We supply robot grippers to a large car maker, which reopens our prices every year. Its robots lift pressed sheet and boxed parts from stacks of uneven height, often slightly out of square. We need a bellows suction pad for the gripper's arms, sold ready to fit and also as the spare. Operators change worn pads at the line, between shifts, with bare hands.

The pad must fit the adapter already on our grippers. The adapter reaches 10.5 mm into the pad: a 9 mm stem 3.5 mm long, then a plain head 11.7 mm in diameter and 7 mm long, including its 20° nose. Its air hole is 4.5 mm. Above the pad is a 12 mm hexagon, 5 mm high.

The work carries light mineral oil. The air is 5 to 50 °C, indoors.

| Need | Target or limit |
|---|---|
| Sealing diameter | 50 mm nominal |
| Payload, straight lift, 60 kPa vacuum | 3 kg with a safety factor of 4 |
| Height difference taken up | at least 15 mm |
| Slope taken up on landing | 15° |
| Free height | at most 45 mm |
| Diameter (pads stand at 65 mm pitch) | at most 65 mm |
| Air path | never narrower than the adapter's hole |
| Life | 500,000 picks |
| Pad change | by hand, no tools |
| Volume | 100,000 a year |
| Price to us, complete | at most €2.50 |

The maker should be a technical-parts firm of the usual kind, with machining, plastics and rubber moulding, die cutting and bench assembly in house, and regular suppliers for castings, stampings, springs, fasteners, adhesives and surface treatment.

**Design reasoning**

**1. What the load asks**

Three kilograms with a factor of 4 is 3 × 9.81 × 4 = 118 N. A 50 mm circle has 1,963 mm², and at 60 kPa it holds 1,963 × 0.06 = 118 N. The vacuum meets the load with nothing to spare, so the full 50 mm must lie inside the seal. I make 50 mm the inner edge of a flat sealing band and let the lip run out to 53 mm.

The same 118 N passes through the air's pressure to the pad's upper cone, then into the neck, and from there to the adapter's head. The grip on the head is therefore as important as the grip on the work.

**2. One fold, because of the height**

The adapter needs 10.5 mm. Add 0.5 mm of play under its nose and a 1.5 mm floor, and 12.5 mm is gone before the bellows starts.

- **Two folds** would move more softly. With the waist 6.5 mm above the face and the bead at 13.4 mm, a fold repeats every 14 mm or so, which makes the pad about 52 mm high. The limit is 45 mm.
- **One fold** gives 38 mm. The fold itself closes by about 10 mm. The rest of the stroke comes from the outer part of the upper cone flattening.

The fold is 57 mm across. At 65 mm pitch that leaves 8 mm between neighbours for the shut fold to swell into.

**3. Ending the stroke without shutting off the air**

With nothing to stop it, vacuum could draw the soft cone down until the work covered the air passage. A ring under the cone, 24 mm outside and 19 mm inside before its edges are rounded, lands on the work instead. Its face is 18.8 mm above the sealing plane. With about 0.2 mm of give, the stroke ends at 19 mm.

Two crossed grooves, 3 mm wide and 2 mm deep with rounded roofs, cut that face. They leave four openings of 5 mm² each. After the 0.2 mm of give, about 18 mm² is left, against 16 mm² in the adapter's 4.5 mm hole. The passage in the floor is 7 mm, so it is not the bottleneck.

On a 15° slope one side of the ring lands early, by 12 × tan 15° = 3.2 mm. That leaves about 16 mm of stroke.

**4. Bending without cracking**

The waist is the hinge for slopes, so it sits low, 6.5 mm above the work. At 15° the lip's edge rises 26.5 × sin 15° = 6.9 mm, and the free pad has more than 10 mm there below the return cone.

Walls are 1.2 mm in the return cone and 1.8 mm in the upper cone, which carries the pull. A bead round the fold stiffens it as a hoop. The fold's inner radius of 1.2 mm lies behind that bead, so the plain walls on both sides share the bending. Outside, a 1 mm radius blends the cone into the bead, because a sharp crease there would gather the stretch in one line.

**5. Rubber**

- **Silicone** is supple and takes heat, but it swells in mineral oil and costs more.
- **Nitrile (NBR), 50 Shore A**, stands the oil and covers 5 to 50 °C. Oil and price both choose it.

The lip thins to 0.5 mm at its rim so that it follows the surface.

**6. Holding on to a plain head**

The neck has a catch rib of 8.8 mm bore behind the 11.7 mm head. It closes on the 9 mm stem, so it overlaps the head by 1.35 mm all round. Below it, a rounded rib of 11.0 mm bore seals on the head, stretched by 0.7 / 11.0 = 6%. Moulding this seal into the pad saves an O-ring and its fitting, which helps the price.

The catch rib alone is not enough. It needs to stretch only from 8.8 to 11.7 mm, 33%, to slip off. Something must stop it growing.

- **A screwed hose clip** needs a tool.
- **A metal insert bonded into the neck** would have to snap over a rigid head, and it adds a bonding step to every pad.
- **A loose ring that snaps on by hand** holds the rubber in and comes off for a change. I choose this one.

The ring stands on a shoulder at 34 mm and covers the top 4 mm of the neck. The catch rib's face is at 34.7 mm, so the whole rib lies inside the ring.

The pull with the ring on sets the rib's bore. At 9.7 mm, clear of the stem, I estimate that the neck would pull off at about 130 N dry but 115 N wet, just short of 118 N. With all rubber sizes at their loosest it would be near 90 N, a factor of about 3. The bore is then 0.2 mm wider, and the rib overlaps the head by 30.5 mm². An 8.8 mm bore still touches the stem at its loosest and overlaps the head by 43.9 mm². If the grip grows with the overlap, the neck holds 90 × 43.9 / 30.5 = 130 N.

**7. The ring's metal and its snap**

At 118 N the rib's overlap with the head, 43.9 mm², sees 2.7 MPa. If the rubber passes that outwards like a fluid, the hoop stress at the ring's seat is 2.7 × 7.45 / 1.55 = 13 MPa. Brass C360 carries that easily.

Moulded acetal would be cheap, but it is some 35 times less stiff. It would grow by 13 / 2,800 × 14.9 = 0.07 mm, about a seventh of the snap's depth, and creep would add to that. Stainless steel would machine more slowly for strength that is not needed. I choose free-cutting brass with nickel plate.

The neck's barb is about 15.2 mm across. The ring's land is 14.65 mm, so the snap is 0.5 mm deep on the diameter. A 14.9 mm seat above the land grips the barb. The rim is 14.0 mm, which just clears the hexagon's corners at 12 / cos 30° = 13.86 mm. The ring can therefore be held up round the hexagon while the pad is pushed on.

**8. Making**

- **Bellows pad: compression moulded in sixteen cavities.** 100,000 a year is 6,250 pressings. At five minutes' cure and under two minutes' handling, that is about 700 press hours. Injection would cure faster but needs a dearer mould and machine, which so few hours don't repay.
- **What moulding asks of the pad.** The mould parts at the bead and at the lip's outer edge, so no joint crosses the sealing band. The waist must strip over the core: its bore of 35.4 mm passes a 51 mm core, a stretch of about 45%. A narrower waist would stretch more. The stop ring has 12° of draft.
- **Lock ring: turned and bored from brass tube**, parted off, faced, tumbled and nickel plated. Every bore edge is rounded, so it does not cut the rubber.
- **Bought in:** rubber compound, brass tube and plating. The pad has no cables or hoses; vacuum arrives through the adapter.

**9. Assembly and service**

1. Trim the flash. Inspect the lip for nicks and the waist for tears.
2. Stand the pad on its lip, over a post that supports the neck from inside.
3. Wet the collar with water. Push the ring down, large chamfer upward, until it snaps and meets the shoulder.

At the gripper, the operator lifts the ring off, slips it over the adapter and holds it up round the hexagon. He wets the neck, pushes it over the head, and snaps the ring down. To remove a pad, he lifts the ring and pulls the rubber down.

**10. Check against the brief**

- **Sealing diameter 50 mm:** met, 50 mm at the band's inner edge.
- **3 kg with a factor of 4:** to be tested. The vacuum reaches it, at 118 N. I estimate that a wet neck at its loosest sizes holds about 130 N. Pull tests must settle this before the sixteen-cavity mould is cut.
- **15 mm of height:** to be tested. The stop allows 19 mm, or about 16 mm at 15°.
- **15° of slope:** to be tested.
- **Height:** met, 38 mm. **Diameter:** met when free, 57 mm over the mould seam; to be tested with the fold shut.
- **Air path:** to be tested; 18 mm² calculated against 16 mm².
- **500,000 picks:** to be tested. The inside of the shut fold is squeezed hard and is the likely place for cracks.
- **Oil and temperature:** to be tested in the customer's own oil.
- **Change by hand:** to be tested. I estimate that the ring would take up to about 21 N to seat with a 9.7 mm catch rib. It takes more with this one, because the rubber has less room to give inwards. The tighter rib also makes the pad harder to push on.
- **Fit on the adapter:** to be tested on samples. The socket leaves 0.5 mm under the nose and 0.2 mm behind the head.
- **100,000 a year:** to be tested. About 700 press hours, if the cycle holds.
- **€2.50:** not costed. Nitrile, the moulded-in seal, the compression mould and the turned brass ring are meant to serve it. Material, press and turning time, plating, assembly and the mould's share must be added up before release.

Known trade-offs:

- A dry neck may roll in as the adapter enters, so it has to be wetted.
- The robot must not push beyond 19 mm, or about 16 mm on a 15° slope.
- The pad yields a little sideways and in twist.
- The adapter's head should be measured on samples before the mould is cut.

design.py (build123d, millimetres) builds the pieces and their assembly, and ends with product, the parts list, where each made piece names the folder of its shop programs. Its other words: bodies: what moves as one, the first standing still; joins: how the copies of a body hold; joints: a tree, each at 0 in the pose drawn; holds_by: the pair that keeps a setting, or hand, or load; order: each copy with the way it comes from, and how far; show: about six seconds of the product at work; flexes: a piece that bends as the hinge; part_of: the larger machine; carries: the load of its use; yearly: how many are made in a year; spec: the ratings, loads, sizes and flows of such a product; turn: leaves its place by turning; tools: tool points with their payload.

FILE: design.py
"""Bellows vacuum pad, 50 mm: one nitrile moulding, and the brass ring that locks it on a gripper's adapter."""
import math

from build123d import *


# Bellows; heights are measured up from the sealing face
HEIGHT = 38
WALL = 1.2  # return cone and waist
CONE_WALL = 1.8  # even from the stop to the bead
EDGE_R = 0.5
FOLD_D = 57
FOLD_Z = 13.4
FOLD_INSIDE_R = 1.2  # lies behind the bead, so the plain walls on both sides share the bending
BEAD_W = 1.3  # the hoop that stiffens the fold
BEAD_H = 2.2
BEAD_R = 0.6
CREASE_DEPTH = 0.2
CREASE_R = 1  # blends the cone into the bead; the shut fold stretches the surface here by under 30%
SEAM_W = 0.1  # trimmed mould joint round the bead
SEAM_H = 0.4
WAIST_D = 36.5  # before rounding; wide enough to strip over the mould's core
WAIST_Z = 6.5
WAIST_R = 1

# Lip
LIP_D = 53
LIP_EDGE = 0.5
SEAL_D = 50  # inner edge of the flat sealing band

# Neck, and the collar that the ring snaps over
NECK_D = 18
NECK_Z = 29
NECK_R = 1
COLLAR_FOOT_D = 15  # a stout foot keeps the collar from rolling in as the adapter enters
COLLAR_D = 14.3  # under the barb, clear of the ring so that it isn't dragged down
COLLAR_TOP_D = 13.5  # leaves a narrow groove inside the ring
BARB_D = 15.1  # a rounded bead, 45 degrees underneath, that keeps the ring on
BARB_DEPTH = 1.2  # below the top

# Neck and ring are wetted with water before they are pushed on.
ADAPTER_HEAD_D = 11.7
ADAPTER_LENGTH = 10.5
ADAPTER_HEAD_H = 7
ADAPTER_BORE = 4.5  # air passage of the M8 adapter

# Socket: the catch rib inside the ring carries the load, and the sealing rib below it grips the head
MOUTH_D = 10.6
MOUTH_DEPTH = 1.5
CATCH_BORE = 8.8  # closes on the adapter's 9 mm stem, even when moulded 0.2 mm wide
CATCH_R = 0.2  # leaves the catching face flat
CATCH_ROOT_R = 0.3
CATCH_PLAY = 0.2  # lets the rib close behind the head
SEAL_RIB_BORE = 10.9  # before rounding
SEAL_RIB_Z = 32
SEAL_RIB_LEAD = 1.5
SEAL_RIB_BACK = 0.6
FLOOR_PLAY = 0.5  # under the adapter's nose
FLOOR_WALL = 1.5
PASSAGE_D = 7

# Stop ring: the workpiece lands on it, and it props the upper cone against the vacuum.
# Two crossed grooves keep the air's way open.
STOP_D = 24
STOP_BORE = 19
STOP_DRAFT = 12
STOP_ROOT_R = 1.5
STOP_GIVE = 0.2  # under the 40 N with which the vacuum seats it
GROOVE_W = 3
GROOVE_H = 2

# Lock ring: from its foot, the bore has a lead-in, a land that snaps under the barb, a seat for the barb, and a rim over it.
# Under load the catch rib swells into the seat, so the ring stays round it.
RING_D = 18
RING_BORE = 14  # the rim; it passes the adapter's 12 mm hexagon
RING_H = 4
RING_TOP_CHAMFER = 0.8
RING_FOOT_CHAMFER = 0.5
RING_LEAD_ANGLE = 15
RING_LAND_D = 14.6
RING_LAND_Z = 1.3
RING_SEAT_D = 14.9  # grips the barb by the rubber's tolerance
RING_SEAT_Z = 1.5
RING_BORE_R = 0.25
RING_RIM_H = 0.3  # above a 45 degree flank
RING_RIM_R = 0.2

# Duty
STROKE = 19  # with the stop seated; the robot must not push further
FOLD_STROKE = 10  # about this much of it closes the fold; the cone outside the stop flattens by the rest
TILT = 15
VACUUM_BAR = 0.6
SAFETY_FACTOR = 4  # for a straight lift
HOLDING_N = round(VACUUM_BAR / 10 * math.pi * SEAL_D**2 / 4)  # 118 N
RATED_N = HOLDING_N / SAFETY_FACTOR  # 3 kg

BEAD_D = FOLD_D - 2 * SEAM_W
SHOULDER_Z = HEIGHT - RING_H
BARB_Z = HEIGHT - BARB_DEPTH
NOSE_Z = HEIGHT - ADAPTER_LENGTH
CATCH_Z = NOSE_Z + ADAPTER_HEAD_H + CATCH_PLAY
SOCKET_Z = NOSE_Z - FLOOR_PLAY
ROOF_Z = SOCKET_Z - FLOOR_WALL
STOP_Z = STROKE - STOP_GIVE

# Corners of the bellows' outside, as (radius, height)
WAIST = (WAIST_D / 2, WAIST_Z)
BEAD_FOOT = (BEAD_D / 2, FOLD_Z - BEAD_H / 2)
BEAD_TOP = (BEAD_D / 2, FOLD_Z + BEAD_H / 2)
CONE_FOOT = (FOLD_D / 2 - BEAD_W, FOLD_Z + BEAD_H / 2 - CREASE_DEPTH)
CONE_TOP = (NECK_D / 2, NECK_Z)


def half_section(corners):
    """A closed outline in the XZ plane through corners (radius, height) or (radius, height, fillet)."""
    with BuildSketch(Plane.XZ) as section:
        Polygon(*[corner[:2] for corner in corners], align=None)
        for r, z, *rounding in corners:
            if rounding:
                fillet(section.vertices().sort_by_distance((r, z, 0))[0], *rounding)
    return section.sketch


def inner_line(lower, upper, wall):
    """The line one wall inside the cone that rises from lower to upper."""
    along = (Vector(upper) - Vector(lower)).normalized()
    return Axis(Vector(lower) + along.rotate(Axis.Z, 90) * wall, along)


def circles(part, diameter):
    """The round edges of that diameter."""
    return part.edges().filter_by(GeomType.CIRCLE).filter_by(lambda edge: math.isclose(2 * edge.radius, diameter))


def make_bellows_pad():
    # Skirt, waist, return cone, bead, upper cone, neck, and the collar with its barb
    barb_tip = BARB_D / 2 + EDGE_R * (math.sqrt(2) - 1)  # before rounding
    outside = half_section([
        (0, 0),
        (LIP_D / 2, 0),
        (LIP_D / 2, LIP_EDGE),
        (*WAIST, WAIST_R),
        (*BEAD_FOOT, BEAD_R),
        (*BEAD_TOP, BEAD_R),
        (*CONE_FOOT, CREASE_R),
        (*CONE_TOP, NECK_R),
        (NECK_D / 2, SHOULDER_Z, EDGE_R),
        (COLLAR_FOOT_D / 2, SHOULDER_Z, EDGE_R),
        (COLLAR_D / 2, BARB_Z - (barb_tip - COLLAR_D / 2), EDGE_R),
        (barb_tip, BARB_Z, EDGE_R),
        (COLLAR_TOP_D / 2, HEIGHT, EDGE_R),
        (0, HEIGHT),
    ])

    # Air chamber, outside and inside the stop; the skirt thins from the waist to its edge
    draft = math.tan(math.radians(STOP_DRAFT))
    upper_cone = inner_line(CONE_FOOT, CONE_TOP, CONE_WALL)
    return_cone = inner_line(WAIST, BEAD_FOOT, WALL)
    waist = return_cone.intersect(Axis((0, WAIST_Z), (1, 0)))
    fold = return_cone.intersect(upper_cone)
    stop_root = upper_cone.intersect(Axis((STOP_D / 2, STOP_Z), (draft, 1)))
    chamber = half_section([
        (0, 0),
        (SEAL_D / 2, 0),
        (waist.X, waist.Y, WAIST_R + WALL),
        (fold.X, fold.Y, FOLD_INSIDE_R),
        (stop_root.X, stop_root.Y, STOP_ROOT_R),
        (STOP_D / 2, STOP_Z, EDGE_R),
        (STOP_BORE / 2, STOP_Z, EDGE_R),
        (STOP_BORE / 2 - draft * (ROOF_Z - STOP_Z), ROOF_Z, STOP_ROOT_R),
        (0, ROOF_Z),
    ])

    # Air passage, recess for the adapter's head, sealing rib, catch rib and mouth
    socket = half_section([
        (0, ROOF_Z),
        (PASSAGE_D / 2, ROOF_Z),
        (PASSAGE_D / 2, SOCKET_Z, EDGE_R),
        (ADAPTER_HEAD_D / 2, SOCKET_Z, EDGE_R),
        (ADAPTER_HEAD_D / 2, SEAL_RIB_Z - SEAL_RIB_BACK, EDGE_R),
        (SEAL_RIB_BORE / 2, SEAL_RIB_Z, EDGE_R),
        (ADAPTER_HEAD_D / 2, SEAL_RIB_Z + SEAL_RIB_LEAD, EDGE_R),
        (ADAPTER_HEAD_D / 2, CATCH_Z, CATCH_ROOT_R),
        (CATCH_BORE / 2, CATCH_Z, CATCH_R),
        (CATCH_BORE / 2, HEIGHT - MOUTH_DEPTH, EDGE_R),
        (MOUTH_D / 2, HEIGHT),
        (0, HEIGHT),
    ])

    with BuildPart() as pad:
        revolve(outside, Axis.Z)

        # Seam on the bead
        with Locations((0, 0, FOLD_Z)):
            Cylinder(FOLD_D / 2, SEAM_H)

        revolve(chamber, Axis.Z, mode=Mode.SUBTRACT)
        revolve(socket, Axis.Z, mode=Mode.SUBTRACT)
        fillet(circles(pad, MOUTH_D) + circles(pad, PASSAGE_D).sort_by(Axis.Z)[:1], EDGE_R)

        # Air grooves across the stop's face
        for plane in (Plane.XZ, Plane.YZ):
            with BuildSketch(plane), Locations((0, STOP_Z)):
                SlotOverall(2 * GROOVE_H, GROOVE_W, rotation=90)
            extrude(amount=stop_root.X + STOP_ROOT_R, both=True, mode=Mode.SUBTRACT)
    return pad.part


def ring_section():
    """The ring's chamfered outside, then its bore from the top down: rim, seat, land and lead-in."""
    lead_in = RING_LAND_Z * math.tan(math.radians(RING_LEAD_ANGLE))
    rim_z = RING_H - RING_RIM_H
    return half_section([
        (RING_D / 2 - RING_FOOT_CHAMFER, 0),
        (RING_D / 2, RING_FOOT_CHAMFER),
        (RING_D / 2, RING_H - RING_TOP_CHAMFER),
        (RING_D / 2 - RING_TOP_CHAMFER, RING_H),
        (RING_BORE / 2, RING_H, RING_RIM_R),
        (RING_BORE / 2, rim_z, RING_RIM_R),
        (RING_SEAT_D / 2, rim_z - (RING_SEAT_D - RING_BORE) / 2, RING_BORE_R),
        (RING_SEAT_D / 2, RING_SEAT_Z, RING_BORE_R),
        (RING_LAND_D / 2, RING_LAND_Z, RING_BORE_R),
        (RING_LAND_D / 2 + lead_in, 0, RING_BORE_R),
    ])


def make_lock_ring():
    section = ring_section()
    with BuildPart() as ring:
        revolve(section, Axis.Z)
    return ring.part


if __name__ == "__main__":
    bellows_pad = make_bellows_pad()
    lock_ring = make_lock_ring()
    assembly = Compound(children=[
        Location((0, 0, 0)) * bellows_pad,  # Bellows pad-1
        Location((0, 0, SHOULDER_Z)) * lock_ring,  # Lock ring-1
    ])

product = {
    "name": "Bellows vacuum pad 50 mm with lock ring",
    "yearly": 100000,
    "part_of": "robot vacuum gripper",
    "pieces": {
        "Bellows pad": {"folder": "bellows_pad", "material": "rubber NBR", "finish": "#353333 rubber"},  # black, 50 Shore A
        "Lock ring": {"folder": "lock_ring", "material": "brass C360", "finish": "nickel"},
    },
    "bodies": {"lip": ["Bellows pad-1"], "neck": ["Lock ring-1"]},
    # The ring's land snaps under the collar's barb; a hand pushes it on and pulls it off whenever the pad is changed
    "joins": [["Lock ring-1", "Bellows pad-1", "snap"]],
    # No drives: vacuum shortens the bellows, a sloping workpiece tilts it, and the rubber springs back.
    # The whole bellows bends, tilts alike about every line across it, and yields a little sideways and in twist
    "joints": [
        {"name": "bellows", "type": "turn-slide", "on": "lip", "moves": "neck", "at": [0, 0, WAIST_Z],
         "axis": [0, 0, -1], "about": [0, 1, 0], "range": {"slide": [0, STROKE], "turn": [-TILT, TILT]},
         "flexes": "Bellows pad-1", "holds_by": "load"},
    ],
    "tools": [{"on": "Bellows pad-1", "at": [0, 0, 0], "payload_kg": round(RATED_N / 9.81, 1)}],
    # The load hangs from the lip by the vacuum, and the pad from the gripper's adapter by its catch rib
    "carries": [{"on": ["Bellows pad-1"], "newtons": RATED_N}],
    "order": [
        {"put": ["Bellows pad-1"]},
        {"put": ["Lock ring-1"], "from": [0, 0, 1], "travel": 2 * RING_H},
    ],
    "show": [
        {"move": {"bellows.turn": TILT}, "seconds": 1},
        {"move": {"bellows.turn": -TILT}, "seconds": 1.4},
        {"move": {"bellows.turn": 0}, "seconds": 0.7},
        {"move": {"bellows.slide": FOLD_STROKE}, "seconds": 1},
        {"move": {"bellows.slide": FOLD_STROKE}, "seconds": 0.9},
        {"move": {"bellows.slide": 0}, "seconds": 1},
    ],
    "spec": {
        "size": [FOLD_D, FOLD_D, HEIGHT],
        "grams": 16,
        "flows": [{"of": "air", "bar": -VACUUM_BAR, "in": [0, 0, LIP_EDGE], "out": [0, 0, HEIGHT - MOUTH_DEPTH], "bore": ADAPTER_BORE}],
    },
}
